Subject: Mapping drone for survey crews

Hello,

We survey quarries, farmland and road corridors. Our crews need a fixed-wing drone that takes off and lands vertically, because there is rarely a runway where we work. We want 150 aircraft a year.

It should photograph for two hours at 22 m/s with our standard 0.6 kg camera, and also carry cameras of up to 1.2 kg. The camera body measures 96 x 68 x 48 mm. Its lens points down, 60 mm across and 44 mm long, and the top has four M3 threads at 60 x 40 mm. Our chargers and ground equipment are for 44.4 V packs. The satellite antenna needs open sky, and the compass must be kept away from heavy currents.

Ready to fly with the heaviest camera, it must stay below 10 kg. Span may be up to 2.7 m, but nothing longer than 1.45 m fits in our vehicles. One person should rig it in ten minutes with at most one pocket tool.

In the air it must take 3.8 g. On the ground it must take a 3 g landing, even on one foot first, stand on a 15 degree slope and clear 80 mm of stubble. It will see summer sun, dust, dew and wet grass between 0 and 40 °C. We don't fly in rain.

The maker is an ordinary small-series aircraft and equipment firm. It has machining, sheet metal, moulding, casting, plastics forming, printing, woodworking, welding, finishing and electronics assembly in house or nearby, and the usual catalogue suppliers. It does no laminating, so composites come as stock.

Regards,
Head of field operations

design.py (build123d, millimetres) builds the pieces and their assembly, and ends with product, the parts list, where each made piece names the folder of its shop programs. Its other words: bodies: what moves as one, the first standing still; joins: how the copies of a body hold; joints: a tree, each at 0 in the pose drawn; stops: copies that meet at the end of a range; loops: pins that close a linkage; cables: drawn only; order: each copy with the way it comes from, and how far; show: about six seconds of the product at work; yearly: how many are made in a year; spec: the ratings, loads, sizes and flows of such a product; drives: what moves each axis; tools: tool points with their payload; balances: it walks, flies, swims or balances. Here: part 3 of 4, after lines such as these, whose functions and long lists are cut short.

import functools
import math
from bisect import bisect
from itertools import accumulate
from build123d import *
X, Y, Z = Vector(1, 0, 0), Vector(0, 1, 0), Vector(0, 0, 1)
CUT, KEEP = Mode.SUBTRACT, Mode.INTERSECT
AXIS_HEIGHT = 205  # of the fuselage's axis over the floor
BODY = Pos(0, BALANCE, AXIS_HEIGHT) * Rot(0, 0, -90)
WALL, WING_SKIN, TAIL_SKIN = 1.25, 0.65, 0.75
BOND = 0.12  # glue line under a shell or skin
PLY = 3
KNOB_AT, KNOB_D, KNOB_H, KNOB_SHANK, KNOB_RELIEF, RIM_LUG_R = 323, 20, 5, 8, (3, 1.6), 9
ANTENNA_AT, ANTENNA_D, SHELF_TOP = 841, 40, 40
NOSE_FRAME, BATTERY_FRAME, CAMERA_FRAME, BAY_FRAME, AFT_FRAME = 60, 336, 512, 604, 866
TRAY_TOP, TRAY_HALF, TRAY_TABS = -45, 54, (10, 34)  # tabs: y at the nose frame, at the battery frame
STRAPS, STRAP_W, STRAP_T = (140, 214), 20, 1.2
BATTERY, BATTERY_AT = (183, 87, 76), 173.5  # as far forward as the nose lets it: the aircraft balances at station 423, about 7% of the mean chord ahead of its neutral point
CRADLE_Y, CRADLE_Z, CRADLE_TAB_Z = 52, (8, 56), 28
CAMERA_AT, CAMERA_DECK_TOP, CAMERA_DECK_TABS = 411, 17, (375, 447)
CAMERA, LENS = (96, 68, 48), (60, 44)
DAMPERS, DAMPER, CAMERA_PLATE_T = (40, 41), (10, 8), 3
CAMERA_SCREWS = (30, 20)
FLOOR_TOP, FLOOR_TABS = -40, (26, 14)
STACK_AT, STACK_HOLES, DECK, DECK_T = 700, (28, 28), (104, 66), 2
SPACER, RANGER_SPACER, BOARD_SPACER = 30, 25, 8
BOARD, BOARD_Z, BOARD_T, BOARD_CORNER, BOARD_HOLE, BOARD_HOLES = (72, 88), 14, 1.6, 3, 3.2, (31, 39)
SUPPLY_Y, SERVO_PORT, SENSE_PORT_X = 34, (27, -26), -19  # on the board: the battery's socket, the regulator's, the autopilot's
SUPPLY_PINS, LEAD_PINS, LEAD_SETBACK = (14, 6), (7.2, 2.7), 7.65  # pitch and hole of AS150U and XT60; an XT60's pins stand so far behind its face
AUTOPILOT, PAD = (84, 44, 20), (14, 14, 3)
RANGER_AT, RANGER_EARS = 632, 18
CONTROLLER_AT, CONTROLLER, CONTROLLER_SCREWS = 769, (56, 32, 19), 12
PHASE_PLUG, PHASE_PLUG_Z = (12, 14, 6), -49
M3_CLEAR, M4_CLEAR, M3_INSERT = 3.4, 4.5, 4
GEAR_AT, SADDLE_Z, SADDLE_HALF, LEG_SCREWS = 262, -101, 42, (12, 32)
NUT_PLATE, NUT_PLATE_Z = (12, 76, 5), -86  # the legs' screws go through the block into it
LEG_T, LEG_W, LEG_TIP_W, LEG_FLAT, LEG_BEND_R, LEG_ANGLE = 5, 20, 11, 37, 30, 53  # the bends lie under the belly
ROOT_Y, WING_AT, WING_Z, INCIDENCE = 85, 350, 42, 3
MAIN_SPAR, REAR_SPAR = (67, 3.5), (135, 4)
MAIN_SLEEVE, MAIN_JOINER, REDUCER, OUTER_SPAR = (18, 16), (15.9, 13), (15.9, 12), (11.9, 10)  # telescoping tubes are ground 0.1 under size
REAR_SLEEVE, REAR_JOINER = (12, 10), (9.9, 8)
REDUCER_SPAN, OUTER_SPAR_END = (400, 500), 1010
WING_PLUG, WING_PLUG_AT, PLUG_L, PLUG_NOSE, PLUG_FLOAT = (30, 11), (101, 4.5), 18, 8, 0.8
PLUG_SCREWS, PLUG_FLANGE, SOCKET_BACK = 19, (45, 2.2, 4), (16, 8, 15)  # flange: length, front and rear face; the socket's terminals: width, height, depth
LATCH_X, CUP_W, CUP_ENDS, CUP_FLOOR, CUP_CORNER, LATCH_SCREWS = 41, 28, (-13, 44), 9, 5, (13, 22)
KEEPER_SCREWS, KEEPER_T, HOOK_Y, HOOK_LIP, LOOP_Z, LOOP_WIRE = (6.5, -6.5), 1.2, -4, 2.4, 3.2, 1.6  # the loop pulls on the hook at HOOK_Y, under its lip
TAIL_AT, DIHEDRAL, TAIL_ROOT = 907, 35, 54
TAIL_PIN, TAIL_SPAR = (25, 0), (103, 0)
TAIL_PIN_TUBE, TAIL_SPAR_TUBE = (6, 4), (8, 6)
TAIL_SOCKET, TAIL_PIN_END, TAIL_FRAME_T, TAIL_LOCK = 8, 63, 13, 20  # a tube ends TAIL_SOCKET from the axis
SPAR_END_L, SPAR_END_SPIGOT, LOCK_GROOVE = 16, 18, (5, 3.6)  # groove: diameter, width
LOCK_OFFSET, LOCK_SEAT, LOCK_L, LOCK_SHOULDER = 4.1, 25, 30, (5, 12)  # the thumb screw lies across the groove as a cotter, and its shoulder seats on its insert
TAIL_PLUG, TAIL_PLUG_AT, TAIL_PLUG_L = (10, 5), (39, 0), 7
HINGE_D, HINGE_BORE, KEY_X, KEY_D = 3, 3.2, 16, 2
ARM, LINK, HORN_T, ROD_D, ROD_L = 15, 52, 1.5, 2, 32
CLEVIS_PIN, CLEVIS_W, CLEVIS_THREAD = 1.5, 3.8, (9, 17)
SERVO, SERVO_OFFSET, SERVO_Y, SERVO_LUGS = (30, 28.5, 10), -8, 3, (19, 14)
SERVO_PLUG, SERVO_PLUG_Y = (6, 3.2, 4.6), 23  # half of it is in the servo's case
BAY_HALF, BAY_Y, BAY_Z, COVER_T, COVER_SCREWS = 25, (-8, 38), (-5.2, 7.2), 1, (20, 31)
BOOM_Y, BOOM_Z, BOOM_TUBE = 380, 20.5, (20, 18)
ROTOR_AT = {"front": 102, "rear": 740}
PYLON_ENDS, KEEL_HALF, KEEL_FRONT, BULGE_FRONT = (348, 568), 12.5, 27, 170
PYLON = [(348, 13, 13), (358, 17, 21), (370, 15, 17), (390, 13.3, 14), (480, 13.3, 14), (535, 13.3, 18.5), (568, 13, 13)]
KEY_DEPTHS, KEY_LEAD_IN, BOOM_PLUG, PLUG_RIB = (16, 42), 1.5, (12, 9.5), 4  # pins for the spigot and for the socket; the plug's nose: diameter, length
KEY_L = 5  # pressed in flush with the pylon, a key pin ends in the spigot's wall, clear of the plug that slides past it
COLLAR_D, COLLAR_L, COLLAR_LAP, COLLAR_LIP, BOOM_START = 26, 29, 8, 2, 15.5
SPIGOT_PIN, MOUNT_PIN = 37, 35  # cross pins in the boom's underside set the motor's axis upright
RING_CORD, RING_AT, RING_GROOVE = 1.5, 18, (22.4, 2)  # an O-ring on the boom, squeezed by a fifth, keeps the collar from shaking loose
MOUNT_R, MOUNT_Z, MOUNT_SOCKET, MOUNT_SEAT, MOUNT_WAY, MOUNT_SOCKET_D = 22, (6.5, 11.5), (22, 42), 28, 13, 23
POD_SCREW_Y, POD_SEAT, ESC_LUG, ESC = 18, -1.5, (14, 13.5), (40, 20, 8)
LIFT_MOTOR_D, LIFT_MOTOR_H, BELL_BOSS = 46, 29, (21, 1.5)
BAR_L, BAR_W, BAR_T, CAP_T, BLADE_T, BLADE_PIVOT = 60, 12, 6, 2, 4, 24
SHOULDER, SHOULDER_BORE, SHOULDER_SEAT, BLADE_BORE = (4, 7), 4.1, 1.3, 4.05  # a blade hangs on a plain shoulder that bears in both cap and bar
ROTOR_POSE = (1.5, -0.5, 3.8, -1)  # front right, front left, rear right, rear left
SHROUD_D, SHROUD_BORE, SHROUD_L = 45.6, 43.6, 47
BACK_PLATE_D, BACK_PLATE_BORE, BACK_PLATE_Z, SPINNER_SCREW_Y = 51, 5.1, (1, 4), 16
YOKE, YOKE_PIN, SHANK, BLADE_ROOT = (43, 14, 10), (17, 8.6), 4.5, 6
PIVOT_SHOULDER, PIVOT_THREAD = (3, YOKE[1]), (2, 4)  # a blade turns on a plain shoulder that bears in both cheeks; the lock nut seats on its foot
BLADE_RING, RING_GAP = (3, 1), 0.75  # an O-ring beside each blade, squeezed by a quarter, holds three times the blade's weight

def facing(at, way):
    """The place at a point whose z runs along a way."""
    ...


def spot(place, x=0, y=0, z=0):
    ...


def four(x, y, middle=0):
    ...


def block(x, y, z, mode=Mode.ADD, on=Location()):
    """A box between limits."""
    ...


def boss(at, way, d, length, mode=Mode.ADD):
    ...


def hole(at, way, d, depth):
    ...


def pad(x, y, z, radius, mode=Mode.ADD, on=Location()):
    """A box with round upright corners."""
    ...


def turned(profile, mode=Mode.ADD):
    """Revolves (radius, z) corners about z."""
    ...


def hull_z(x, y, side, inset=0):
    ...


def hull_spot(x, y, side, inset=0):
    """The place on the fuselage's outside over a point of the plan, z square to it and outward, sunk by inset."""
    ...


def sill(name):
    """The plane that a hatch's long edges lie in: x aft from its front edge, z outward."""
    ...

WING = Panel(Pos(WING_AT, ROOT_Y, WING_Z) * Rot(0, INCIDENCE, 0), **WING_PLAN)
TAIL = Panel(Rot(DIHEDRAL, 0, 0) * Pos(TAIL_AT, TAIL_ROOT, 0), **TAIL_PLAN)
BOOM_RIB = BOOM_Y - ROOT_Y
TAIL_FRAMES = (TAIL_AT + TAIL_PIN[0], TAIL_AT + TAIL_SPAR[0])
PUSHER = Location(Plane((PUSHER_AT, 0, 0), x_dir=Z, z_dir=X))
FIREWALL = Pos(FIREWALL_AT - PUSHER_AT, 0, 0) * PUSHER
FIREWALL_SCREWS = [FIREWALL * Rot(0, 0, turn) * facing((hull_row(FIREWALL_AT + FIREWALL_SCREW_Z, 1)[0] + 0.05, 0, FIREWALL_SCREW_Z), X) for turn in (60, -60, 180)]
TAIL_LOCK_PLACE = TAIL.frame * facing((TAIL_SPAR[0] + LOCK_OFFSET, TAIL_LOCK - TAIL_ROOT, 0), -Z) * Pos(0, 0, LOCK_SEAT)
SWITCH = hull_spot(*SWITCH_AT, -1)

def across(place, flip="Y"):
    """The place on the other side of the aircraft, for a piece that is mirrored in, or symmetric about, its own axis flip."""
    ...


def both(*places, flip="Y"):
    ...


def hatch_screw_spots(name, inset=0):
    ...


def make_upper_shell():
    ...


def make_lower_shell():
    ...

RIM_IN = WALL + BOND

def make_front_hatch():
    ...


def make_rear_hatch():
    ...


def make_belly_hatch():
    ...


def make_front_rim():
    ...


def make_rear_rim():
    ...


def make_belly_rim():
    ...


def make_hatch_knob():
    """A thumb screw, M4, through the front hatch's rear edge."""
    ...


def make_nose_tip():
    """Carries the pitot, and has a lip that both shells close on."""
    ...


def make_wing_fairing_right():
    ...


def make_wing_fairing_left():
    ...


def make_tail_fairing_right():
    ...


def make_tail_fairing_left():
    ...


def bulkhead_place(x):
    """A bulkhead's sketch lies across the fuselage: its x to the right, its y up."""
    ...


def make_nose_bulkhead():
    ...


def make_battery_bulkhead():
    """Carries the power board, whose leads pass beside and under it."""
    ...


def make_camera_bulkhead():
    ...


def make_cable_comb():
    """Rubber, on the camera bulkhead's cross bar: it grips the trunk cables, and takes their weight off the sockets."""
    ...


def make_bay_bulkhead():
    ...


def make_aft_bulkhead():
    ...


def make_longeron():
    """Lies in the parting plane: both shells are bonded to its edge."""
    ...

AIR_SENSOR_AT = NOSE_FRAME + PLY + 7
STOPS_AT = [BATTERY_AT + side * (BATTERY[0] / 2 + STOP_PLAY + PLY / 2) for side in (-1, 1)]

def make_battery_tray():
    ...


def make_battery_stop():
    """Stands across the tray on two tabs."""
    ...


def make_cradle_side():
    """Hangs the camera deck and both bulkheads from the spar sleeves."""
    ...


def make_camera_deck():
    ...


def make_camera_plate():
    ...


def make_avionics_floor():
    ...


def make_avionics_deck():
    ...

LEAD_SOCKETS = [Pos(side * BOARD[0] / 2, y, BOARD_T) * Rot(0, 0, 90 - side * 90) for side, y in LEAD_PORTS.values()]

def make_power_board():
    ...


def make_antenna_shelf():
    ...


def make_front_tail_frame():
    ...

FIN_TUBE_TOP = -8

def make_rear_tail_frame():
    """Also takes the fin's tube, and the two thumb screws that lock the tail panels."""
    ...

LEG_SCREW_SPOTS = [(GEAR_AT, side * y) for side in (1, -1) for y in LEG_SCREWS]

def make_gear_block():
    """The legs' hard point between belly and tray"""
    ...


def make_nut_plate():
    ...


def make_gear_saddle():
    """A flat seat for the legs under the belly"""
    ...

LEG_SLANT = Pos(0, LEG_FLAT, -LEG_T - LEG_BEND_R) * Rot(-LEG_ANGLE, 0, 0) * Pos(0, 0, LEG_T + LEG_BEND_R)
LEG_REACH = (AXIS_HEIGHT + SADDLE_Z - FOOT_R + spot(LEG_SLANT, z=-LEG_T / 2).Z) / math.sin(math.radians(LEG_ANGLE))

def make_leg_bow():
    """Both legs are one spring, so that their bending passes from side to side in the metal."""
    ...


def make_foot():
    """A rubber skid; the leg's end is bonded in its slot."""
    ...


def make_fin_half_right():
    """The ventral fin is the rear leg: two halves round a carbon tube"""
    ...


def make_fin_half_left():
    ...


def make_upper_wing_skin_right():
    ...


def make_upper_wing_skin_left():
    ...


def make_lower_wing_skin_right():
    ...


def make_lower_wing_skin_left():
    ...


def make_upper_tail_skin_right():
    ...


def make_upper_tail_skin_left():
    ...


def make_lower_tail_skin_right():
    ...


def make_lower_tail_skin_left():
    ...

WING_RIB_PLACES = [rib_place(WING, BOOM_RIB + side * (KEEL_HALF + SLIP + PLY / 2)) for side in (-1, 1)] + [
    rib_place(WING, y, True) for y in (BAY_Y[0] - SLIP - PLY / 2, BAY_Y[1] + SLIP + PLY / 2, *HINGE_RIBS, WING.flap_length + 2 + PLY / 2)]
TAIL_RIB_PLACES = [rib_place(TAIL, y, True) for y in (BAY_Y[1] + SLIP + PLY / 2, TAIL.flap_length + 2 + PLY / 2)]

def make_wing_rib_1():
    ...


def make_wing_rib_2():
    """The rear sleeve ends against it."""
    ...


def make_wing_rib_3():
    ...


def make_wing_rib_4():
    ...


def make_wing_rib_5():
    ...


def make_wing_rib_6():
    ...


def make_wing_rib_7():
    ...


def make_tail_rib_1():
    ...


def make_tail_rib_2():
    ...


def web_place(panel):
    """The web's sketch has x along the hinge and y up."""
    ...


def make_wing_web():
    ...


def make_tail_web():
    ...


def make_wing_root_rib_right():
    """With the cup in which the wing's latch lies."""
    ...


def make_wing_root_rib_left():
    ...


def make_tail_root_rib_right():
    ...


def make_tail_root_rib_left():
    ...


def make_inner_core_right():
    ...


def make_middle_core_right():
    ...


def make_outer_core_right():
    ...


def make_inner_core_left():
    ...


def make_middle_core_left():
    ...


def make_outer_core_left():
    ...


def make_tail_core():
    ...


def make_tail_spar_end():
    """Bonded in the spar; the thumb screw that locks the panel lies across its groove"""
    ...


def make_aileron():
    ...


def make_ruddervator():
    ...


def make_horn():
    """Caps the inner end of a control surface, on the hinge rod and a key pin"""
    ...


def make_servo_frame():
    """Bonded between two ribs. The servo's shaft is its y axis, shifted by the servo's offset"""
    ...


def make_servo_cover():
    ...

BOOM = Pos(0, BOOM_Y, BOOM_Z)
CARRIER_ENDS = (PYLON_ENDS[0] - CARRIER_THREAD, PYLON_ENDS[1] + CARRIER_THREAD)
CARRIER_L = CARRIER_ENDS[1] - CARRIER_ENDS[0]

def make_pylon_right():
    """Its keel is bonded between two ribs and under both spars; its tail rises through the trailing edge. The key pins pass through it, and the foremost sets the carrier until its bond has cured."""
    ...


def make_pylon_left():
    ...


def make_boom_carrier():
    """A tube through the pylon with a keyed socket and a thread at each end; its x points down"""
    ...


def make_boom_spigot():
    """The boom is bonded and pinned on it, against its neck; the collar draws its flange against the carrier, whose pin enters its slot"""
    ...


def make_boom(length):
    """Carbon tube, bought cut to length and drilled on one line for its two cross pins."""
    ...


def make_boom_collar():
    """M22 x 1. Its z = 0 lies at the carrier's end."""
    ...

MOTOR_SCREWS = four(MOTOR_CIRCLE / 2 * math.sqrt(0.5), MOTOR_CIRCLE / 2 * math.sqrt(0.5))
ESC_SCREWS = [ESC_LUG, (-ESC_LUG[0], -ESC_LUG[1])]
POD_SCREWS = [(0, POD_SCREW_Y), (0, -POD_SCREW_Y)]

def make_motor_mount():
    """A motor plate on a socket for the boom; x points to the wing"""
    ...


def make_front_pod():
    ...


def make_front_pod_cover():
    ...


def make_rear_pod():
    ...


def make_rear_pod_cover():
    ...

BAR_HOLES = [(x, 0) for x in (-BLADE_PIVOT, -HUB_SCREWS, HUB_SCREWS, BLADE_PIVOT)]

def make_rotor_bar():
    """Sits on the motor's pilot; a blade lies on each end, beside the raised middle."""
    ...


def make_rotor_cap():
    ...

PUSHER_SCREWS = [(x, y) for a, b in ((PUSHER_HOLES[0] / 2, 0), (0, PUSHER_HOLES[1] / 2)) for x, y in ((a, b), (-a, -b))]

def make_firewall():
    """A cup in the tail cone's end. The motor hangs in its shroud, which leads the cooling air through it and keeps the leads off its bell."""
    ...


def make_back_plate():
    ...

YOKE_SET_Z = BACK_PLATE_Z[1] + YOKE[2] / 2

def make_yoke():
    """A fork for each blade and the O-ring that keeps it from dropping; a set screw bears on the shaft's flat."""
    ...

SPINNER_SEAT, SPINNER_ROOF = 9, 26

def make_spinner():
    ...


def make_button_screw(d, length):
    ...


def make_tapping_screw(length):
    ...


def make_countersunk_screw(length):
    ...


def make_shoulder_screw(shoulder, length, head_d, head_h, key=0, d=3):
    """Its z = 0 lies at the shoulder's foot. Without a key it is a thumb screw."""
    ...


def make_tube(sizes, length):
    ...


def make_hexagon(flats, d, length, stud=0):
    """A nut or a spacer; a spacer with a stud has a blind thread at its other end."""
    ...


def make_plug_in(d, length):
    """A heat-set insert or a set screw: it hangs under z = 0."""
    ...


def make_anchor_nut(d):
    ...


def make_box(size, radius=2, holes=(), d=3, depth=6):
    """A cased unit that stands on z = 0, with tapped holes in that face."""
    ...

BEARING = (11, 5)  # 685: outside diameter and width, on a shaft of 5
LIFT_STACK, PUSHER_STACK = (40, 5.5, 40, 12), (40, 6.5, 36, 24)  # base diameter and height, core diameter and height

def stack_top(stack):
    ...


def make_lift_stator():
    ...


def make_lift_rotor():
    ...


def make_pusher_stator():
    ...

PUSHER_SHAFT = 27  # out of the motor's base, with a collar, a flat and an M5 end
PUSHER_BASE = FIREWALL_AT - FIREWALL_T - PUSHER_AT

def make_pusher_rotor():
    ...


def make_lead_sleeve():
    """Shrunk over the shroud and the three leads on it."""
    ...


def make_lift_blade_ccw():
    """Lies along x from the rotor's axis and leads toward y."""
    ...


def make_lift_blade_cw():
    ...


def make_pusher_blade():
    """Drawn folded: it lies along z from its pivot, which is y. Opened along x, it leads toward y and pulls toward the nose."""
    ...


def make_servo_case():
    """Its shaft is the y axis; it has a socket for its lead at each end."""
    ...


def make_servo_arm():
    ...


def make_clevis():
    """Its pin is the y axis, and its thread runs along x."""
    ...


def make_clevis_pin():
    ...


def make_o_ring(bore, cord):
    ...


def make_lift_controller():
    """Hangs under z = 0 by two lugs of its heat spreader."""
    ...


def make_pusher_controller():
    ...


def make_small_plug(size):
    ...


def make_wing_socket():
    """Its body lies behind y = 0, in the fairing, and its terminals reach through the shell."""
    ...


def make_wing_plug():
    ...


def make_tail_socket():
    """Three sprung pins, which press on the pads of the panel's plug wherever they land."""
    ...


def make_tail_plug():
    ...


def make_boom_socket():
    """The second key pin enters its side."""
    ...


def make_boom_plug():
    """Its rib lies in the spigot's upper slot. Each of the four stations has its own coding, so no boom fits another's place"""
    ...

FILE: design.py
def make_latch():
    start, end, top = LATCH_SCREWS[0] - 4, CUP_ENDS[1] - 7, LOOP_Z + LOOP_WIRE
    with BuildPart() as part:
        pad((-5.5, 5.5), (start, LATCH_SCREWS[1] + 4), (0, top), 2)
        with BuildSketch(Plane.XY.offset(top)) as lever:
            Polygon((-5.5, 16), (5.5, 16), (3.5, end), (-3.5, end), align=None)
            fillet(lever.vertices(), 2)
        extrude(amount=1.2)
        with BuildSketch(Plane.XY.offset(LOOP_Z)):
            with Locations((0, (HOOK_Y + start + 1) / 2)):
                RectangleRounded(8 + 2 * LOOP_WIRE, start + 1 - HOOK_Y + 2 * LOOP_WIRE, 1 + LOOP_WIRE)
                RectangleRounded(8, start + 1 - HOOK_Y, 1, mode=CUT)
        extrude(amount=LOOP_WIRE)
        for y in LATCH_SCREWS:
            hole((0, y, 0), Z, 2.4, 7)
            hole((0, y, 1), Z, 4.6, 7)
    return part.part


def make_latch_keeper():
    """A plate on two screws, with a hook whose lip turns back over the latch's loop."""
    x, y = KEEPER_SCREWS
    under = LOOP_Z + LOOP_WIRE + 0.1
    with BuildPart() as part:
        pad((-x - 3.5, x + 3.5), (y - 3.5, HOOK_Y + KEEPER_T), (0, KEEPER_T), 3)
        block((-2.8, 2.8), (HOOK_Y, HOOK_Y + KEEPER_T), (0, under))
        block((-2.8, 2.8), (HOOK_Y - HOOK_LIP, HOOK_Y + KEEPER_T), (under, under + KEEPER_T))
        for side in (1, -1):
            hole((side * x, y, 0), Z, 3.2, KEEPER_T)
    return part.part


def make_camera():
    """Hangs under z = 0 and looks down."""
    with BuildPart() as part:
        pad((-CAMERA[0] / 2, CAMERA[0] / 2), (-CAMERA[1] / 2, CAMERA[1] / 2), (-CAMERA[2], 0), 6)
        end = -CAMERA[2] - LENS[1]
        turned([(0, -CAMERA[2]), (LENS[0] / 2, -CAMERA[2]), (LENS[0] / 2, end + 8), (LENS[0] / 2 - 3, end + 6), (LENS[0] / 2 - 3, end), (LENS[0] / 2 - 6, end), (LENS[0] / 2 - 9, end + 4), (0, end + 2)])
        for x, y in four(*CAMERA_SCREWS):
            hole((x, y, 0), -Z, 3, 7)
    return part.part


def make_damper():
    """A rubber bobbin, tapped at both ends."""
    with BuildPart() as part:
        r, h = DAMPER[0] / 2, DAMPER[1]
        turned([(1.5, 0), (r, 0), (r, 1.5), (r - 1, h / 2), (r, h - 1.5), (r, h), (1.5, h), (1.5, h - 3.8), (0, h - 3.8), (0, 3.8), (1.5, 3.8)])
    return part.part


BATTERY_OUTLET = 28  # behind its middle


def make_battery():
    with BuildPart() as part:
        Box(*BATTERY, align=(Align.CENTER, Align.CENTER, Align.MIN))
        fillet(part.edges(), 3)
        pad((BATTERY_OUTLET - 15, BATTERY_OUTLET), (-13, 13), (BATTERY[2], BATTERY[2] + 12), 3)
    return part.part


def make_strap():
    """Runs round the battery and under the tray."""
    with BuildPart() as part:
        with BuildSketch(Plane.YZ):
            with Locations((0, (BATTERY[2] - PLY) / 2)):
                RectangleRounded(BATTERY[1] + 2 * STRAP_T, BATTERY[2] + PLY + 2 * STRAP_T, STRAP_T + 0.5)
                RectangleRounded(BATTERY[1], BATTERY[2] + PLY, 0.5, mode=CUT)
        extrude(amount=STRAP_W / 2, both=True)
    return part.part


SUPPLY_BODY, SUPPLY_Z = (27, 13), (8, 20, 38)  # over the board: the top of the socket's floor, of its shroud, and of the plug
LEAD_BODY, LEAD_NOSE, LEAD_PLUG_L = (15.5, 8.2), 7.7, 17


def make_supply_socket():
    """Stands on the power board by its two pins."""
    with BuildPart() as part:
        add(make_box((*SUPPLY_BODY, SUPPLY_Z[1]), 4))
        pad((-12, 12), (-5, 5), SUPPLY_Z[:2], 2.5, CUT)
        for side in (1, -1):
            boss((side * SUPPLY_PINS[0] / 2, 0, 0), -Z, SUPPLY_PINS[1] - 0.2, BOARD_T + 1.5)
    return part.part


def make_supply_plug():
    with BuildPart() as part:
        pad((-SUPPLY_BODY[0] / 2, SUPPLY_BODY[0] / 2), (-SUPPLY_BODY[1] / 2, SUPPLY_BODY[1] / 2), SUPPLY_Z[1:], 4)
        pad((-12, 12), (-5, 5), (SUPPLY_Z[0] + 0.5, SUPPLY_Z[1]), 2.5)
    return part.part


def lead_nose(length, mode=Mode.ADD):
    """An XT60's nose, keyed by two bevels."""
    with BuildSketch(Plane.YZ) as sketch:
        with Locations((0, LEAD_BODY[1] / 2)):
            Rectangle(LEAD_BODY[0] - 1.8, LEAD_BODY[1] - 1.8)
        chamfer(sketch.vertices().group_by(Axis.X)[0], 2)
    extrude(sketch.sketch, length, dir=X, mode=mode)


def make_lead_socket():
    with BuildPart() as part:
        block((-LEAD_SETBACK - 1.85, 0), (-LEAD_BODY[0] / 2, LEAD_BODY[0] / 2), (0, LEAD_BODY[1]))
        lead_nose(LEAD_NOSE)
        for side in (1, -1):
            boss((-LEAD_SETBACK, side * LEAD_PINS[0] / 2, 0), -Z, LEAD_PINS[1] - 0.2, BOARD_T + 1.5)
    return part.part


def make_lead_plug():
    with BuildPart() as part:
        block((0, LEAD_PLUG_L), (-LEAD_BODY[0] / 2, LEAD_BODY[0] / 2), (0, LEAD_BODY[1]))
        lead_nose(LEAD_NOSE + 0.3, CUT)
    return part.part


def make_antenna():
    top = hull_z(ANTENNA_AT, 0, 1) - SHELF_TOP + 1
    with BuildPart() as part:
        turned([(0, 0), (ANTENNA_D / 2, 0), (ANTENNA_D / 2, top - 1.5), (ANTENNA_D / 2 - 2.5, top), (0, top)])
        for side in (1, -1):
            hole((0, side * 12, 0), Z, 3, 6)
    return part.part


def make_rangefinder():
    """Hangs under z = 0 by two ears."""
    with BuildPart() as part:
        pad((-9, 9), (-13.5, 13.5), (-13, 0), 3)
        pad((-4, 4), (-RANGER_EARS - 4, RANGER_EARS + 4), (-2, 0), 3)
        for side in (1, -1):
            hole((0, side * RANGER_EARS, 0), -Z, 3.2, 2)
            hole((0, side * 6.5, -13), Z, 10, 1.5)
    return part.part


def make_autopilot():
    with BuildPart() as part:
        pad((-AUTOPILOT[0] / 2, AUTOPILOT[0] / 2), (-AUTOPILOT[1] / 2, AUTOPILOT[1] / 2), (0, 14), 3)
        pad((-19, 19), (-19, 19), (14, AUTOPILOT[2]), 3)
    return part.part


def make_switch():
    with BuildPart() as part:
        turned([(0, -18), (5, -18), (5, -10), (6, -10), (6, 0), (7.5, 0), (7, 1.5), (4.5, 1.5), (4.5, 2.5), (0, 2.5)])
    return part.part


def make_cable_bush():
    with BuildPart() as part:
        turned([(5.5, 1), (8, 1), (8, 0), (MOUNT_WAY / 2 - 0.03, 0), (MOUNT_WAY / 2 - 0.03, MOUNT_SOCKET[0] - MOUNT_SEAT), (5.5, MOUNT_SOCKET[0] - MOUNT_SEAT)])
    return part.part


def make_tube_cap():
    bore = 0.97 * TAIL_SPAR_TUBE[0] / 2
    with BuildPart() as part:
        turned([(0, 0), (3.5, 0), (6, 2.5), (6, 10.8), (bore, 10.8), (bore, 4), (0, 4)])
    return part.part


# ---------------------------------------------------------------- places of the copies, in the body frame
HERE = [Location()]
PANELS = (WING, TAIL)
UPSIDE_DOWN = Rot(180, 0, 0)


def at_each(places, *offsets):
    return [place * offset for place in places for offset in offsets]


def on_panels(where, flip="Y"):
    """Right wing, left wing, right tail, left tail."""
    return both(*(panel.frame * where(panel) for panel in PANELS), flip=flip)


def spar_place(panel, at, y):
    return both(panel.frame * facing((at[0], y, at[1]), Y))


def deck_place(top, x=0, thickness=PLY):
    return Pos(x, 0, top - thickness / 2)


def screws_at(spots, z, down=True):
    """Screws through a level face at z: put in from above, or from below."""
    return [Pos(x, y, z) * (Location() if down else UPSIDE_DOWN) for x, y in spots]


WINGS, TAILS = both(WING.frame), both(TAIL.frame)
# Front right, front left, rear right, rear left
MOUNTS = both(BOOM * Pos(ROTOR_AT["front"], 0, 0), BOOM * Pos(ROTOR_AT["rear"], 0, 0) * Rot(0, 0, 180))
BOOM_JOINTS = both(*(BOOM * Location(Plane((x, 0, 0), x_dir=-Z, z_dir=way)) for x, way in zip(CARRIER_ENDS, (-X, X))))
BOOM_LENGTHS = [abs(ROTOR_AT[which] - end) - BOOM_START - MOUNT_SEAT for which, end in zip(ROTOR_AT, CARRIER_ENDS)]
LIFT_MOTORS = at_each(MOUNTS, Pos(0, 0, MOUNT_Z[1]))
LIFT_ROTORS = [Pos(motor.position) * Rot(0, 0, 90 + turn) for motor, turn in zip(LIFT_MOTORS, ROTOR_POSE)]
BARS = at_each(LIFT_ROTORS, Pos(0, 0, LIFT_MOTOR_H))
BLADE_PLACES = [Pos(0, 0, BAR_T + BLADE_T / 2) * Rot(0, 0, turn) for turn in (0, 180)]
CAP_TOP = BAR_T + BLADE_T + CAP_T
PUSHER_MOTOR = PUSHER * Pos(0, 0, PUSHER_BASE) * UPSIDE_DOWN
PUSHER_BLADES = [PUSHER * Rot(0, 0, turn) * Pos(YOKE_PIN[0], -RING_GAP / 2, YOKE_PIN[1]) for turn in (0, 180)]
BAYS = on_panels(lambda p: p.servo * Pos(SERVO_OFFSET, 0, 0), "X")
RODS = on_panels(lambda p: Pos(spot(p.flap, z=-ARM) - p.link.position) * p.link, "Z")
CLEVISES = at_each(RODS, Pos(0, -HORN_T / 2, 0) * Rot(0, 180, 0), Pos(-LINK, -HORN_T / 2, 0))
LATCHES = both(WING.frame * Pos(LATCH_X, 0, CUP_FLOOR), flip="X")
KEEPER_SPOTS = [(side * KEEPER_SCREWS[0], KEEPER_SCREWS[1]) for side in (1, -1)]
WING_PLUGS = both(WING.frame * Pos(WING_PLUG_AT[0], 0, WING_PLUG_AT[1]), flip="Z")
TAIL_PLUGS = both(TAIL.frame * Pos(TAIL_PLUG_AT[0], 0, TAIL_PLUG_AT[1]), flip="Z")
LEAD_END = {WING: 1, TAIL: -1}  # an aileron's lead leaves its servo behind, a ruddervator's ahead
SERVO_PLUGS = on_panels(lambda p: p.servo * Pos(SERVO_OFFSET + LEAD_END[p] * SERVO[0] / 2, SERVO_PLUG_Y, 0), "Z")
LEGS = both(Pos(GEAR_AT, 0, SADDLE_Z), flip="X")
STACK = four(*STACK_HOLES, STACK_AT)
POWER_BOARD = Location(Plane((BATTERY_FRAME - BOARD_SPACER, 0, BOARD_Z), x_dir=-Y, z_dir=-X))
LEAD_PLUGS = [POWER_BOARD * place for place in LEAD_SOCKETS]
DECK_TOPS = [FLOOR_TOP + level * (SPACER + DECK_T) for level in (1, 2)]
RANGER_SPOTS = [(RANGER_AT, RANGER_EARS), (RANGER_AT, -RANGER_EARS)]
RANGER_Z = FLOOR_TOP - PLY - RANGER_SPACER
DAMPER_SPOTS = four(*DAMPERS, CAMERA_AT)
CAMERA_PLATE_TOP = CAMERA_DECK_TOP - PLY - DAMPER[1]
NUT_IN = {name: RIM_IN + WALL + crown for name, crown in (("rear", 0.42), ("belly", 0.3), ("front", 0.17))}  # a flat nut stands off a hollow face
RECEIVER, RADIO, REGULATOR, AIR_SENSOR = (44, 44, 13), (46, 30, 12), (30, 40, 13), (12, 22, 16)
RECEIVER_AT, RADIO_AT, REGULATOR_AT = STACK_AT + 26, STACK_AT - 25, (315, -26)
SUPPLY = POWER_BOARD * Pos(0, SUPPLY_Y, BOARD_T)
SLEEVE_L, WING_SLEEVE_L, REAR_SLEEVE_L = 2 * ROOT_Y - 0.2, REDUCER_SPAN[1], BOOM_RIB + KEEL_HALF
JOINER_L, REAR_JOINER_L = 2 * (ROOT_Y + REDUCER_SPAN[0]) - 1, 2 * (ROOT_Y + REAR_SLEEVE_L) - 1

TAIL_SPAR_L, TAIL_PIN_L = 260 + TAIL_ROOT - TAIL_SOCKET - SPAR_END_L, TAIL_PIN_END + TAIL_ROOT - TAIL_SOCKET
FIN_TUBE_L = AXIS_HEIGHT + FIN_TUBE_TOP - 4
BLADE_THREAD = 5


def rod_length(panel):
    return panel.flap_length + 2 + 2 * PLY - BAY_Y[0]


PLACES = {
    "Anchor nut": [p for name in ("rear", "belly", "front") for p in hatch_screw_spots(name, NUT_IN[name])],
    "Hatch screw": [p for name in ("rear", "belly", "front") for p in hatch_screw_spots(name)],
    "Leg screw": screws_at(LEG_SCREW_SPOTS, SADDLE_Z - LEG_T, False),
    "Lock insert": both(TAIL_LOCK_PLACE),
    "Tail lock": both(TAIL_LOCK_PLACE),
    "Firewall screw": FIREWALL_SCREWS,
    "Pusher motor screw": at_each([FIREWALL], *screws_at(PUSHER_SCREWS, 0)),
    "Yoke set screw": [PUSHER * facing((0, 7, YOKE_SET_Z), Y)],
    "Spinner screw": at_each([PUSHER], *screws_at([(0, SPINNER_SCREW_Y), (0, -SPINNER_SCREW_Y)], SPINNER_SEAT)),
    "Pivot screw": [PUSHER * facing((side * YOKE_PIN[0], -YOKE[1] / 2, YOKE_PIN[1]), Y) for side in (1, -1)],
    "Pivot nut": [PUSHER * facing((side * YOKE_PIN[0], -YOKE[1] / 2, YOKE_PIN[1]), -Y) for side in (1, -1)],
    "Lift motor screw": at_each(MOUNTS, *screws_at(MOTOR_SCREWS, MOUNT_Z[0], False)),
    "Controller screw": at_each(MOUNTS, *screws_at(ESC_SCREWS, MOUNT_Z[0] - 1.5, False)),
    "Pod screw": at_each(MOUNTS, *screws_at(POD_SCREWS, POD_SEAT, False)),
    "Hub screw": at_each(BARS, *screws_at(BAR_HOLES[1:3], CAP_TOP)),
    "Blade screw": at_each(BARS, *screws_at(BAR_HOLES[::3], CAP_TOP - SHOULDER[1])),
    "Boom key": at_each(BOOM_JOINTS, *(facing((PYLON[0][1] - KEY_L, 0, -depth), X) for depth in KEY_DEPTHS)),
    "Spigot pin": at_each(BOOM_JOINTS, facing((BOOM_TUBE[0] / 2 - 4.1, 0, SPIGOT_PIN), X)),
    "Mount pin": at_each(MOUNTS, facing((MOUNT_PIN, 0, 4.1 - MOUNT_SOCKET_D / 2), -Z)),
    "Servo screw": at_each(BAYS, *screws_at([(x, SERVO_LUGS[1]) for x in (-SERVO_LUGS[0], SERVO_LUGS[0])], -0.8, False)),
    "Cover screw": at_each(BAYS, *screws_at([(x, COVER_SCREWS[1]) for x in (-COVER_SCREWS[0], COVER_SCREWS[0])], BAY_Z[0] - COVER_T, False)),
    "Latch screw": at_each(LATCHES, *screws_at([(0, y) for y in LATCH_SCREWS], 1)),
    "Keeper insert": at_each(LATCHES, *screws_at(KEEPER_SPOTS, 0)),
    "Keeper screw": at_each(LATCHES, *screws_at(KEEPER_SPOTS, KEEPER_T)),
    "Plug screw": at_each(WING_PLUGS, *(facing((side * PLUG_SCREWS, PLUG_FLANGE[1], 0), -Y) for side in (1, -1))),
    "Damper screw": screws_at(DAMPER_SPOTS, CAMERA_DECK_TOP),
    "Camera plate screw": screws_at(DAMPER_SPOTS, CAMERA_PLATE_TOP - CAMERA_PLATE_T, False),
    "Camera screw": screws_at(four(*CAMERA_SCREWS, CAMERA_AT), CAMERA_PLATE_TOP),
    "Board spacer": at_each([POWER_BOARD], *screws_at(four(*BOARD_HOLES), -BOARD_SPACER)),
    "Board nut": at_each([POWER_BOARD], *screws_at(four(*BOARD_HOLES), -BOARD_SPACER - PLY, False)),
    "Board screw": at_each([POWER_BOARD], *screws_at(four(*BOARD_HOLES), BOARD_T)),
    "Floor nut": screws_at(STACK, FLOOR_TOP - PLY, False),
    "Deck screw": screws_at(STACK, DECK_TOPS[1]),
    "Spacer": screws_at(STACK, FLOOR_TOP) + screws_at(STACK, DECK_TOPS[0]),
    "Rangefinder spacer": screws_at(RANGER_SPOTS, FLOOR_TOP - PLY, False),
    "Rangefinder nut": screws_at(RANGER_SPOTS, FLOOR_TOP),
    "Rangefinder screw": screws_at(RANGER_SPOTS, RANGER_Z - 2, False),
    "Pusher controller screw": screws_at([(CONTROLLER_AT + d, 0) for d in (-CONTROLLER_SCREWS, CONTROLLER_SCREWS)], FLOOR_TOP),
    "Antenna screw": screws_at([(ANTENNA_AT, 12), (ANTENNA_AT, -12)], SHELF_TOP - PLY, False),
}


def copies(piece, places):
    return [BODY * place * piece for place in places]


if __name__ == "__main__":
    short_screw, small_screw = make_button_screw(3, 6), make_tapping_screw(6.5)
    bearing = make_tube((BEARING[0], 5), BEARING[1])
    assembly = Compound(children=[
        *copies(make_upper_shell(), HERE),  # Upper shell
        *copies(make_lower_shell(), HERE),  # Lower shell
        *copies(make_nose_tip(), HERE),  # Nose tip
        *copies(make_front_hatch(), [sill("front")]),  # Front hatch
        *copies(make_rear_hatch(), [sill("rear")]),  # Rear hatch
        *copies(make_belly_hatch(), [sill("belly")]),  # Belly hatch
        *copies(make_front_rim(), [sill("front")]),  # Front rim
        *copies(make_rear_rim(), [sill("rear")]),  # Rear rim
        *copies(make_belly_rim(), [sill("belly")]),  # Belly rim
        *copies(make_hatch_knob(), [hull_spot(KNOB_AT, 0, 1, -0.02)]),  # Hatch knob
        *copies(make_anchor_nut(4), [hull_spot(KNOB_AT, 0, 1, RIM_IN + WALL + BOND)]),  # Knob nut
        *copies(make_anchor_nut(3), PLACES["Anchor nut"]),  # Anchor nut
        *copies(make_button_screw(3, 8), PLACES["Hatch screw"]),  # Hatch screw
        *copies(make_wing_fairing_right(), WINGS[:1]),  # Right wing fairing
        *copies(make_wing_fairing_left(), WINGS[1:]),  # Left wing fairing
        *copies(make_tail_fairing_right(), TAILS[:1]),  # Right tail fairing
        *copies(make_tail_fairing_left(), TAILS[1:]),  # Left tail fairing
        *copies(make_nose_bulkhead(), [bulkhead_place(NOSE_FRAME)]),  # Nose bulkhead
        *copies(make_battery_bulkhead(), [bulkhead_place(BATTERY_FRAME)]),  # Battery bulkhead
        *copies(make_camera_bulkhead(), [bulkhead_place(CAMERA_FRAME)]),  # Camera bulkhead
        *copies(make_cable_comb(), [bulkhead_place(CAMERA_FRAME - PLY)]),  # Cable comb
        *copies(make_bay_bulkhead(), [bulkhead_place(BAY_FRAME)]),  # Bay bulkhead
        *copies(make_aft_bulkhead(), [bulkhead_place(AFT_FRAME)]),  # Aft bulkhead
        *copies(make_front_tail_frame(), HERE),  # Front tail frame
        *copies(make_rear_tail_frame(), HERE),  # Rear tail frame
        *copies(make_longeron(), both(*HERE, flip="Z")),  # Longeron
        *copies(make_battery_tray(), [deck_place(TRAY_TOP)]),  # Battery tray
        *copies(make_battery_stop(), [Pos(0, 0, TRAY_TOP) * bulkhead_place(x - PLY / 2) for x in STOPS_AT]),  # Battery stop
        *copies(make_cradle_side(), both(Pos(0, CRADLE_Y, 0) * Rot(90, 0, 0), flip="Z")),  # Cradle side
        *copies(make_camera_deck(), [deck_place(CAMERA_DECK_TOP)]),  # Camera deck
        *copies(make_avionics_floor(), [deck_place(FLOOR_TOP)]),  # Avionics floor
        *copies(make_antenna_shelf(), [deck_place(SHELF_TOP)]),  # Antenna shelf
        *copies(make_tube(MAIN_SLEEVE, SLEEVE_L), spar_place(WING, MAIN_SPAR, -ROOT_Y - SLEEVE_L / 2)[:1]),  # Main sleeve
        *copies(make_tube(REAR_SLEEVE, SLEEVE_L), spar_place(WING, REAR_SPAR, -ROOT_Y - SLEEVE_L / 2)[:1]),  # Rear sleeve
        *copies(make_tube(MAIN_JOINER, JOINER_L), spar_place(WING, MAIN_SPAR, -ROOT_Y - JOINER_L / 2)[:1]),  # Main joiner
        *copies(make_tube(REAR_JOINER, REAR_JOINER_L), spar_place(WING, REAR_SPAR, -ROOT_Y - REAR_JOINER_L / 2)[:1]),  # Rear joiner
        # Landing gear
        *copies(make_gear_block(), HERE),  # Gear block
        *copies(make_gear_saddle(), HERE),  # Gear saddle
        *copies(make_leg_bow(), LEGS[:1]),  # Leg bow
        *copies(make_foot(), at_each(LEGS, LEG_SLANT * Pos(0, LEG_REACH, -LEG_T / 2) * Rot(90, 0, 0))),  # Foot
        *copies(make_nut_plate(), [Pos(GEAR_AT, 0, NUT_PLATE_Z + NUT_PLATE[2] / 2)]),  # Nut plate
        *copies(make_button_screw(4, 25), PLACES["Leg screw"]),  # Leg screw
        *copies(make_fin_half_right(), HERE),  # Right fin half
        *copies(make_fin_half_left(), HERE),  # Left fin half
        *copies(make_tube(TAIL_SPAR_TUBE, FIN_TUBE_L), [Pos(TAIL_FRAMES[1], 0, FIN_TUBE_TOP - FIN_TUBE_L)]),  # Fin tube
        *copies(make_tube_cap(), [Pos(TAIL_FRAMES[1], 0, -AXIS_HEIGHT)]),  # Fin foot
        # Wings
        *copies(make_upper_wing_skin_right(), WINGS[:1]),  # Right upper wing skin
        *copies(make_upper_wing_skin_left(), WINGS[1:]),  # Left upper wing skin
        *copies(make_lower_wing_skin_right(), WINGS[:1]),  # Right lower wing skin
        *copies(make_lower_wing_skin_left(), WINGS[1:]),  # Left lower wing skin
        *copies(make_wing_root_rib_right(), WINGS[:1]),  # Right wing root rib
        *copies(make_wing_root_rib_left(), WINGS[1:]),  # Left wing root rib
        *copies(make_wing_rib_1(), both(WING.frame * WING_RIB_PLACES[0], flip="Z")),  # Wing rib 1
        *copies(make_wing_rib_2(), both(WING.frame * WING_RIB_PLACES[1], flip="Z")),  # Wing rib 2
        *copies(make_wing_rib_3(), both(WING.frame * WING_RIB_PLACES[2], flip="Z")),  # Wing rib 3
        *copies(make_wing_rib_4(), both(WING.frame * WING_RIB_PLACES[3], flip="Z")),  # Wing rib 4
        *copies(make_wing_rib_5(), both(WING.frame * WING_RIB_PLACES[4], flip="Z")),  # Wing rib 5
        *copies(make_wing_rib_6(), both(WING.frame * WING_RIB_PLACES[5], flip="Z")),  # Wing rib 6
        *copies(make_wing_rib_7(), both(WING.frame * WING_RIB_PLACES[6], flip="Z")),  # Wing rib 7
        *copies(make_wing_web(), both(WING.frame * web_place(WING), flip="Z")),  # Wing web
        *copies(make_inner_core_right(), WINGS[:1]),  # Right inner core
        *copies(make_inner_core_left(), WINGS[1:]),  # Left inner core
        *copies(make_middle_core_right(), WINGS[:1]),  # Right middle core
        *copies(make_middle_core_left(), WINGS[1:]),  # Left middle core
        *copies(make_outer_core_right(), WINGS[:1]),  # Right outer core
        *copies(make_outer_core_left(), WINGS[1:]),  # Left outer core
        *copies(make_tube(MAIN_SLEEVE, WING_SLEEVE_L), spar_place(WING, MAIN_SPAR, 0.1)),  # Inner spar
        *copies(make_tube(REDUCER, REDUCER_SPAN[1] - REDUCER_SPAN[0]), spar_place(WING, MAIN_SPAR, REDUCER_SPAN[0])),  # Spar reducer
        *copies(make_tube(OUTER_SPAR, OUTER_SPAR_END - REDUCER_SPAN[0]), spar_place(WING, MAIN_SPAR, REDUCER_SPAN[0])),  # Outer spar
        *copies(make_tube(REAR_SLEEVE, REAR_SLEEVE_L), spar_place(WING, REAR_SPAR, 0.1)),  # Rear spar
        *copies(make_wing_socket(), WING_PLUGS),  # Wing socket
        *copies(make_wing_plug(), WING_PLUGS),  # Wing plug
        *copies(small_screw, PLACES["Plug screw"]),  # Plug screw
        *copies(make_latch(), LATCHES),  # Wing latch
        *copies(small_screw, PLACES["Latch screw"]),  # Latch screw
        *copies(make_latch_keeper(), LATCHES),  # Latch keeper
        *copies(make_plug_in((M3_INSERT, 3), 4), PLACES["Keeper insert"]),  # Keeper insert
        *copies(make_button_screw(3, 5), PLACES["Keeper screw"]),  # Keeper screw
        # Tail
        *copies(make_upper_tail_skin_right(), TAILS[:1]),  # Right upper tail skin
        *copies(make_upper_tail_skin_left(), TAILS[1:]),  # Left upper tail skin
        *copies(make_lower_tail_skin_right(), TAILS[:1]),  # Right lower tail skin
        *copies(make_lower_tail_skin_left(), TAILS[1:]),  # Left lower tail skin
        *copies(make_tail_root_rib_right(), TAILS[:1]),  # Right tail root rib
        *copies(make_tail_root_rib_left(), TAILS[1:]),  # Left tail root rib
        *copies(make_tail_rib_1(), both(TAIL.frame * TAIL_RIB_PLACES[0], flip="Z")),  # Tail rib 1
        *copies(make_tail_rib_2(), both(TAIL.frame * TAIL_RIB_PLACES[1], flip="Z")),  # Tail rib 2
        *copies(make_tail_web(), both(TAIL.frame * web_place(TAIL), flip="Z")),  # Tail web
        *copies(make_tail_core(), both(TAIL.frame, flip="Z")),  # Tail core
        *copies(make_tube(TAIL_SPAR_TUBE, TAIL_SPAR_L), spar_place(TAIL, TAIL_SPAR, TAIL_SOCKET + SPAR_END_L - TAIL_ROOT)),  # Tail spar
        *copies(make_tail_spar_end(), spar_place(TAIL, TAIL_SPAR, TAIL_SOCKET - TAIL_ROOT)),  # Tail spar end
        *copies(make_tube(TAIL_PIN_TUBE, TAIL_PIN_L), spar_place(TAIL, TAIL_PIN, TAIL_SOCKET - TAIL_ROOT)),  # Tail pin
        *copies(make_tail_socket(), TAIL_PLUGS),  # Tail socket
        *copies(make_tail_plug(), TAIL_PLUGS),  # Tail plug
        *copies(make_plug_in((M3_INSERT, 3), 6), PLACES["Lock insert"]),  # Lock insert
        *copies(make_shoulder_screw(LOCK_SHOULDER, LOCK_L, 12, 2.5), PLACES["Tail lock"]),  # Tail lock
        # Control surfaces
        *copies(make_aileron(), on_panels(lambda p: p.flap, "Z")[:2]),  # Aileron
        *copies(make_ruddervator(), on_panels(lambda p: p.flap, "Z")[2:]),  # Ruddervator
        *copies(make_tube((HINGE_D, 0), rod_length(WING)), both(WING.frame * WING.hinge * facing((0, BAY_Y[0] - PLY, 0), Y))),  # Aileron hinge rod
        *copies(make_tube((HINGE_D, 0), rod_length(TAIL)), both(TAIL.frame * TAIL.hinge * facing((0, BAY_Y[0] - PLY, 0), Y))),  # Ruddervator hinge rod
        *copies(make_horn(), on_panels(lambda p: p.flap * Pos(0, -HORN_T / 2, 0) * Rot(90, 0, 0), "Z")),  # Horn
        *copies(make_tube((KEY_D, 0), 10), on_panels(lambda p: p.flap * facing((KEY_X, -HORN_T, 0), Y))),  # Horn pin
        *copies(make_plug_in((ROD_D, 0), ROD_L), at_each(RODS, facing(((ROD_L - LINK) / 2, -HORN_T / 2, 0), X))),  # Pushrod
        *copies(make_clevis(), CLEVISES),  # Clevis
        *copies(make_hexagon(4, ROD_D, 1.6), at_each(CLEVISES, facing((CLEVIS_THREAD[1], 0, 0), X))),  # Clevis lock nut
        *copies(make_clevis_pin(), at_each(CLEVISES, facing((0, CLEVIS_W / 2, 0), Y))),  # Clevis pin
        *copies(make_tube((4, 0.96 * CLEVIS_PIN), 1.2), at_each(CLEVISES, facing((0, -CLEVIS_W / 2, 0), -Y))),  # Pin keeper
        *copies(make_servo_frame(), BAYS),  # Servo frame
        *copies(make_servo_case(), on_panels(lambda p: p.servo, "Z")),  # Servo
        *copies(make_servo_arm(), on_panels(lambda p: p.arm, "X")),  # Servo arm
        *copies(make_small_plug(SERVO_PLUG), SERVO_PLUGS),  # Servo plug
        *copies(small_screw, PLACES["Servo screw"]),  # Servo screw
        *copies(make_servo_cover(), on_panels(lambda p: p.servo * Pos(SERVO_OFFSET, 0, BAY_Z[0] - COVER_T / 2), "Z")),  # Servo cover
        *copies(small_screw, PLACES["Cover screw"]),  # Cover screw
        # Booms and lift drives
        *copies(make_pylon_right(), [BOOM]),  # Right pylon
        *copies(make_pylon_left(), [across(BOOM)]),  # Left pylon
        *copies(make_boom_carrier(), at_each(BOOM_JOINTS[:2], Pos(0, 0, -CARRIER_L / 2))),  # Boom carrier
        *copies(make_tube((KEY_D, 0), KEY_L), PLACES["Boom key"]),  # Boom key
        *copies(make_boom_socket(), BOOM_JOINTS),  # Boom socket
        *copies(make_boom_plug(), BOOM_JOINTS),  # Boom plug
        *copies(make_boom_spigot(), BOOM_JOINTS),  # Boom spigot
        *copies(make_boom_collar(), BOOM_JOINTS),  # Boom collar
        *copies(make_o_ring(BOOM_TUBE[0], RING_CORD), at_each(BOOM_JOINTS, Pos(0, 0, RING_AT))),  # Collar ring
        *copies(make_boom(BOOM_LENGTHS[0]), at_each(BOOM_JOINTS[:2], Pos(0, 0, BOOM_START))),  # Front boom
        *copies(make_boom(BOOM_LENGTHS[1]), at_each(BOOM_JOINTS[2:], Pos(0, 0, BOOM_START))),  # Rear boom
        *copies(make_motor_mount(), MOUNTS),  # Motor mount
        *copies(make_tube((KEY_D, 0), 4), PLACES["Spigot pin"]),  # Spigot pin
        *copies(make_tube((KEY_D, 0), 4), PLACES["Mount pin"]),  # Mount pin
        *copies(make_cable_bush(), at_each(MOUNTS, facing((MOUNT_SEAT, 0, 0), X))),  # Cable bush
        *copies(make_front_pod(), MOUNTS[:2]),  # Front pod
        *copies(make_rear_pod(), MOUNTS[2:]),  # Rear pod
        *copies(make_front_pod_cover(), MOUNTS[:2]),  # Front pod cover
        *copies(make_rear_pod_cover(), MOUNTS[2:]),  # Rear pod cover
        *copies(make_button_screw(3, 12), PLACES["Pod screw"]),  # Pod screw
        *copies(make_lift_controller(), at_each(MOUNTS, Pos(0, 0, MOUNT_Z[0]))),  # Lift controller
        *copies(short_screw, PLACES["Controller screw"]),  # Controller screw
        *copies(make_lift_stator(), LIFT_MOTORS),  # Lift stator
        *copies(bearing, at_each(LIFT_MOTORS, Pos(0, 0, 1.5), Pos(0, 0, stack_top(LIFT_STACK) - BEARING[1]))),  # Lift bearing
        *copies(make_lift_rotor(), LIFT_ROTORS),  # Lift rotor
        *copies(make_countersunk_screw(10), PLACES["Lift motor screw"]),  # Lift motor screw
        *copies(make_rotor_bar(), BARS),  # Rotor bar
        *copies(make_rotor_cap(), at_each(BARS, Pos(0, 0, CAP_TOP - CAP_T / 2))),  # Rotor cap
        *copies(make_lift_blade_cw(), at_each(BARS[::3], *BLADE_PLACES)),  # Clockwise blade
        *copies(make_lift_blade_ccw(), at_each(BARS[1:3], *BLADE_PLACES)),  # Anticlockwise blade
        *copies(make_button_screw(3, 18), PLACES["Hub screw"]),  # Hub screw
        *copies(make_shoulder_screw(SHOULDER, BLADE_THREAD, 7, 2.5, 2), PLACES["Blade screw"]),  # Blade screw
        # Pusher
        *copies(make_firewall(), [FIREWALL]),  # Firewall
        *copies(make_lead_sleeve(), [FIREWALL * Pos(0, 0, 2 - SHROUD_L)]),  # Lead sleeve
        *copies(make_button_screw(2.5, 5), PLACES["Firewall screw"]),  # Firewall screw
        *copies(make_pusher_stator(), [PUSHER_MOTOR]),  # Pusher stator
        *copies(bearing, at_each([PUSHER_MOTOR], Pos(0, 0, 1.5), Pos(0, 0, stack_top(PUSHER_STACK) - BEARING[1]))),  # Pusher bearing
        *copies(make_pusher_rotor(), [PUSHER_MOTOR]),  # Pusher rotor
        *copies(make_countersunk_screw(8), PLACES["Pusher motor screw"]),  # Pusher motor screw
        *copies(make_back_plate(), [PUSHER * Pos(0, 0, sum(BACK_PLATE_Z) / 2)]),  # Back plate
        *copies(make_yoke(), [PUSHER]),  # Yoke
        *copies(make_plug_in((3, 0), 5), PLACES["Yoke set screw"]),  # Yoke set screw
        *copies(make_hexagon(8, 5, 6.2), [PUSHER * Pos(0, 0, BACK_PLATE_Z[1] + YOKE[2])]),  # Yoke nut
        *copies(make_spinner(), [PUSHER]),  # Spinner
        *copies(make_button_screw(3, 8), PLACES["Spinner screw"]),  # Spinner screw
        *copies(make_pusher_blade(), PUSHER_BLADES),  # Pusher blade
        *copies(make_o_ring(*BLADE_RING), at_each(PUSHER_BLADES, facing((0, (BLADE_ROOT + RING_GAP) / 2, 0), Y))),  # Blade ring
        *copies(make_shoulder_screw(PIVOT_SHOULDER, PIVOT_THREAD[1], 5, 2, 2, PIVOT_THREAD[0]), PLACES["Pivot screw"]),  # Pivot screw
        *copies(make_hexagon(4, PIVOT_THREAD[0], 2.2), PLACES["Pivot nut"]),  # Pivot nut
        *copies(make_pusher_controller(), [Pos(CONTROLLER_AT, 0, FLOOR_TOP - PLY) * UPSIDE_DOWN]),  # Pusher controller
        *copies(make_button_screw(3, 8), PLACES["Pusher controller screw"]),  # Pusher controller screw
        *copies(make_small_plug(PHASE_PLUG), [Pos(CONTROLLER_AT + CONTROLLER[0] / 2, 0, PHASE_PLUG_Z)]),  # Phase plug
        # Supply, payload and avionics
        *copies(make_battery(), [Pos(BATTERY_AT, 0, TRAY_TOP)]),  # Battery
        *copies(make_strap(), [Pos(x, 0, TRAY_TOP) for x in STRAPS]),  # Battery strap
        *copies(make_hexagon(5.5, 3, BOARD_SPACER, 6), PLACES["Board spacer"]),  # Board spacer
        *copies(make_hexagon(5.5, 3, 2.4), PLACES["Board nut"]),  # Board nut
        *copies(make_power_board(), [POWER_BOARD]),  # Power board
        *copies(short_screw, PLACES["Board screw"]),  # Board screw
        *copies(make_lead_socket(), LEAD_PLUGS),  # Lead socket
        *copies(make_lead_plug(), LEAD_PLUGS),  # Lead plug
        *copies(make_supply_socket(), [SUPPLY]),  # Supply socket
        *copies(make_supply_plug(), [SUPPLY]),  # Supply plug
        *copies(make_damper(), screws_at(DAMPER_SPOTS, CAMERA_PLATE_TOP)),  # Camera damper
        *copies(short_screw, PLACES["Damper screw"]),  # Damper screw
        *copies(make_camera_plate(), [deck_place(CAMERA_PLATE_TOP, CAMERA_AT, CAMERA_PLATE_T)]),  # Camera plate
        *copies(short_screw, PLACES["Camera plate screw"]),  # Camera plate screw
        *copies(make_camera(), [Pos(CAMERA_AT, 0, CAMERA_PLATE_TOP - CAMERA_PLATE_T)]),  # Camera
        *copies(make_button_screw(3, 8), PLACES["Camera screw"]),  # Camera screw
        *copies(make_hexagon(5.5, 3, SPACER, 6), PLACES["Spacer"]),  # Spacer
        *copies(make_hexagon(5.5, 3, 2.4), PLACES["Floor nut"]),  # Floor nut
        *copies(make_avionics_deck(), [deck_place(top, STACK_AT, DECK_T) for top in DECK_TOPS]),  # Avionics deck
        *copies(make_button_screw(3, 8), PLACES["Deck screw"]),  # Deck screw
        *copies(make_box(PAD, 1), screws_at(four(34, 14, STACK_AT), DECK_TOPS[0])),  # Autopilot pad
        *copies(make_autopilot(), [Pos(STACK_AT, 0, DECK_TOPS[0] + PAD[2])]),  # Autopilot
        *copies(make_box(RECEIVER), [Pos(RECEIVER_AT, 0, DECK_TOPS[1])]),  # Satellite receiver
        *copies(make_box(RADIO), [Pos(RADIO_AT, 0, DECK_TOPS[1])]),  # Radio
        *copies(make_box(REGULATOR), [Pos(*REGULATOR_AT, TRAY_TOP)]),  # Servo regulator
        *copies(make_antenna(), [Pos(ANTENNA_AT, 0, SHELF_TOP)]),  # Survey antenna
        *copies(make_button_screw(3, 8), PLACES["Antenna screw"]),  # Antenna screw
        *copies(make_hexagon(5.5, 3, RANGER_SPACER, 6), PLACES["Rangefinder spacer"]),  # Rangefinder spacer
        *copies(make_hexagon(5.5, 3, 2.4), PLACES["Rangefinder nut"]),  # Rangefinder nut
        *copies(make_rangefinder(), [Pos(RANGER_AT, 0, RANGER_Z)]),  # Rangefinder
        *copies(make_button_screw(3, 8), PLACES["Rangefinder screw"]),  # Rangefinder screw
        *copies(make_tube((4, 2), 22), [facing((0.4, 0, 0), X)]),  # Pitot

        *copies(make_box(AIR_SENSOR), [Pos(AIR_SENSOR_AT, 0, TRAY_TOP)]),  # Airspeed sensor
        *copies(make_switch(), [SWITCH]),  # Arming switch
        *copies(make_hexagon(14, 12, 2.5), [SWITCH * Pos(0, 0, -WALL - 2.92)]),  # Switch nut
    ])


# ---------------------------------------------------------------- the product
GREY, DARK, YELLOW = "#9da1a9 paint", "#4a4f57 paint", "#e3b23c paint"
BRIGHT, BLACK, CARBON = "anodised aluminium", "black plastic", "#2b2e34 plastic"


def made(material, finish, *names):
    return {name: {"folder": name.lower().replace(" ", "_"), "material": material, "finish": finish} for name in names}


def bought(name, grams, finish=BLACK, material="PC", threads=(), **more):
    return {"bought": name, "grams": grams, "finish": finish, "material": material, **({"threads": list(threads)} if threads else {}), **more}


def thread(d, start, end, male=False, pitch=None):
    return {"male": male, "d": d, "pitch": pitch or {2.5: 0.45, 3: 0.5, 4: 0.7, 5: 0.8}[d], "from": list(start), "to": list(end)}


def tapped(spots, start, end, d=3):
    return [thread(d, (x, y, start), (x, y, end)) for x, y in spots]


def carbon(sizes, length, finish=CARBON, more=""):
    grams = math.pi / 4 * (sizes[0] ** 2 - sizes[1] ** 2) * length * 0.00155
    name = f"carbon tube {sizes[0]:g} x {sizes[1]:g} x {length:.0f}" if sizes[1] else f"carbon rod {sizes[0]:g} x {length:.0f}"
    return bought(name + more, round(grams, 1), finish, "carbon fibre")


def foam(litres, *names):
    return {name: bought("two-part rigid polyurethane foam 40 kg/m3, poured", round(40 * litres, 1), "#e6dcb4 foam", "foam") for name in names}


def spacer(length, grams):
    return bought(f"hexagon spacer M3 x {length} with stud", grams, BRIGHT, "aluminium", [thread(3, (0, 0, 0), (0, 0, -6), True), *tapped([(0, 0)], length, max(length - 8, 2))])


def standard(size, *names):
    return {name: {"bought": size, "finish": "stainless steel"} for name in names}


def sided(*names):
    return [f"{side} {name}" for name in names for side in ("Right", "Left")]


WING_RIB_NAMES, TAIL_RIB_NAMES = [f"Wing rib {k}" for k in range(1, 8)], [f"Tail rib {k}" for k in range(1, 3)]
CORES = ["inner core", "middle core", "outer core"]
BULKHEADS = [f"{name} bulkhead" for name in ("Nose", "Battery", "Camera", "Bay", "Aft")]
LIFT_MOTOR, PUSHER_MOTOR_NAME = "outrunner motor 4012, 220 rpm/V, 44.4 V 22 A", "outrunner motor 3524, 250 rpm/V, 44.4 V 30 A"
SERVO_NAME = "slim wing servo 30 x 10 x 28.5, 7.4 V 0.8 N m, with arm"

pieces = {
    **made("ASA", GREY, "Upper shell", "Lower shell", "Front hatch", "Rear hatch", "Belly hatch", "Gear saddle", "Servo cover", "Aileron", "Ruddervator", "Front pod", "Rear pod",
           "Front pod cover", "Rear pod cover", *sided("upper wing skin", "lower wing skin", "upper tail skin", "lower tail skin", "wing fairing", "tail fairing", "pylon", "fin half")),
    **made("ASA", YELLOW, "Nose tip"),
    **made("ASA", BLACK, "Front rim", "Rear rim", "Belly rim", "Front tail frame", "Rear tail frame", "Gear block", "Servo frame", "Spinner", *sided("wing root rib", "tail root rib")),
    **made("plywood", "birch", *BULKHEADS, "Longeron", "Battery tray", "Battery stop", "Cradle side", "Camera deck", "Camera plate", "Avionics floor", "Antenna shelf", *WING_RIB_NAMES, *TAIL_RIB_NAMES, "Wing web", "Tail web"),
    **made("PC", BLACK, "Avionics deck"),
    **made("aluminium 6061-T6", BRIGHT, "Tail spar end", "Horn", "Boom carrier", "Boom spigot", "Motor mount", "Rotor bar", "Rotor cap", "Firewall", "Back plate", "Yoke", "Nut plate"),
    **made("aluminium 7075-T6", BRIGHT, "Hatch knob"),
    **made("aluminium 6061-T6", GREY, "Boom collar"),
    **made("aluminium 7075-T6", DARK, "Leg bow"),
    **made("rubber EPDM", "#4a4f57 rubber", "Foot", "Cable comb"),
    **made("FR4", "green", "Power board"),
    "Main sleeve": carbon(MAIN_SLEEVE, SLEEVE_L), "Rear sleeve": carbon(REAR_SLEEVE, SLEEVE_L),
    "Main joiner": carbon(MAIN_JOINER, JOINER_L), "Rear joiner": carbon(REAR_JOINER, REAR_JOINER_L),
    "Inner spar": carbon(MAIN_SLEEVE, WING_SLEEVE_L), "Spar reducer": carbon(REDUCER, REDUCER_SPAN[1] - REDUCER_SPAN[0]),
    "Outer spar": carbon(OUTER_SPAR, OUTER_SPAR_END - REDUCER_SPAN[0]), "Rear spar": carbon(REAR_SLEEVE, REAR_SLEEVE_L),
    "Tail spar": carbon(TAIL_SPAR_TUBE, TAIL_SPAR_L), "Tail pin": carbon(TAIL_PIN_TUBE, TAIL_PIN_L), "Fin tube": carbon(TAIL_SPAR_TUBE, FIN_TUBE_L),
    "Aileron hinge rod": carbon((HINGE_D, 0), rod_length(WING)), "Ruddervator hinge rod": carbon((HINGE_D, 0), rod_length(TAIL)),
    **{name: carbon(BOOM_TUBE, length, GREY, ", cross-drilled") for name, length in zip(("Front boom", "Rear boom"), BOOM_LENGTHS)},
    **foam(0.85, *sided(CORES[0])), **foam(0.54, *sided(CORES[1])), **foam(0.82, *sided(CORES[2])), **foam(0.21, "Tail core"),
    "Lift stator": bought(LIFT_MOTOR, 92, "copper", "steel", tapped(MOTOR_SCREWS, 0, LIFT_STACK[1])),
    "Lift rotor": bought(LIFT_MOTOR, 58, BRIGHT, "steel", tapped(BAR_HOLES[1:3], LIFT_MOTOR_H, LIFT_MOTOR_H - 6.6)),
    "Lift bearing": bought(LIFT_MOTOR, 2, "steel", "steel"),
    "Pusher stator": bought(PUSHER_MOTOR_NAME, 130, "copper", "steel", tapped(PUSHER_SCREWS, 0, PUSHER_STACK[1])),
    "Pusher rotor": bought(PUSHER_MOTOR_NAME, 72, BRIGHT, "steel", [thread(5, (0, 0, -PUSHER_SHAFT), (0, 0, -PUSHER_SHAFT + 9), True)]),
    "Pusher bearing": bought(PUSHER_MOTOR_NAME, 2, "steel", "steel"),
    "Clockwise blade": bought("carbon rotor blade 14.6 x 6.5 inch, clockwise", 10, CARBON, "carbon fibre"),
    "Anticlockwise blade": bought("carbon rotor blade 14.6 x 6.5 inch, anticlockwise", 10, CARBON, "carbon fibre"),
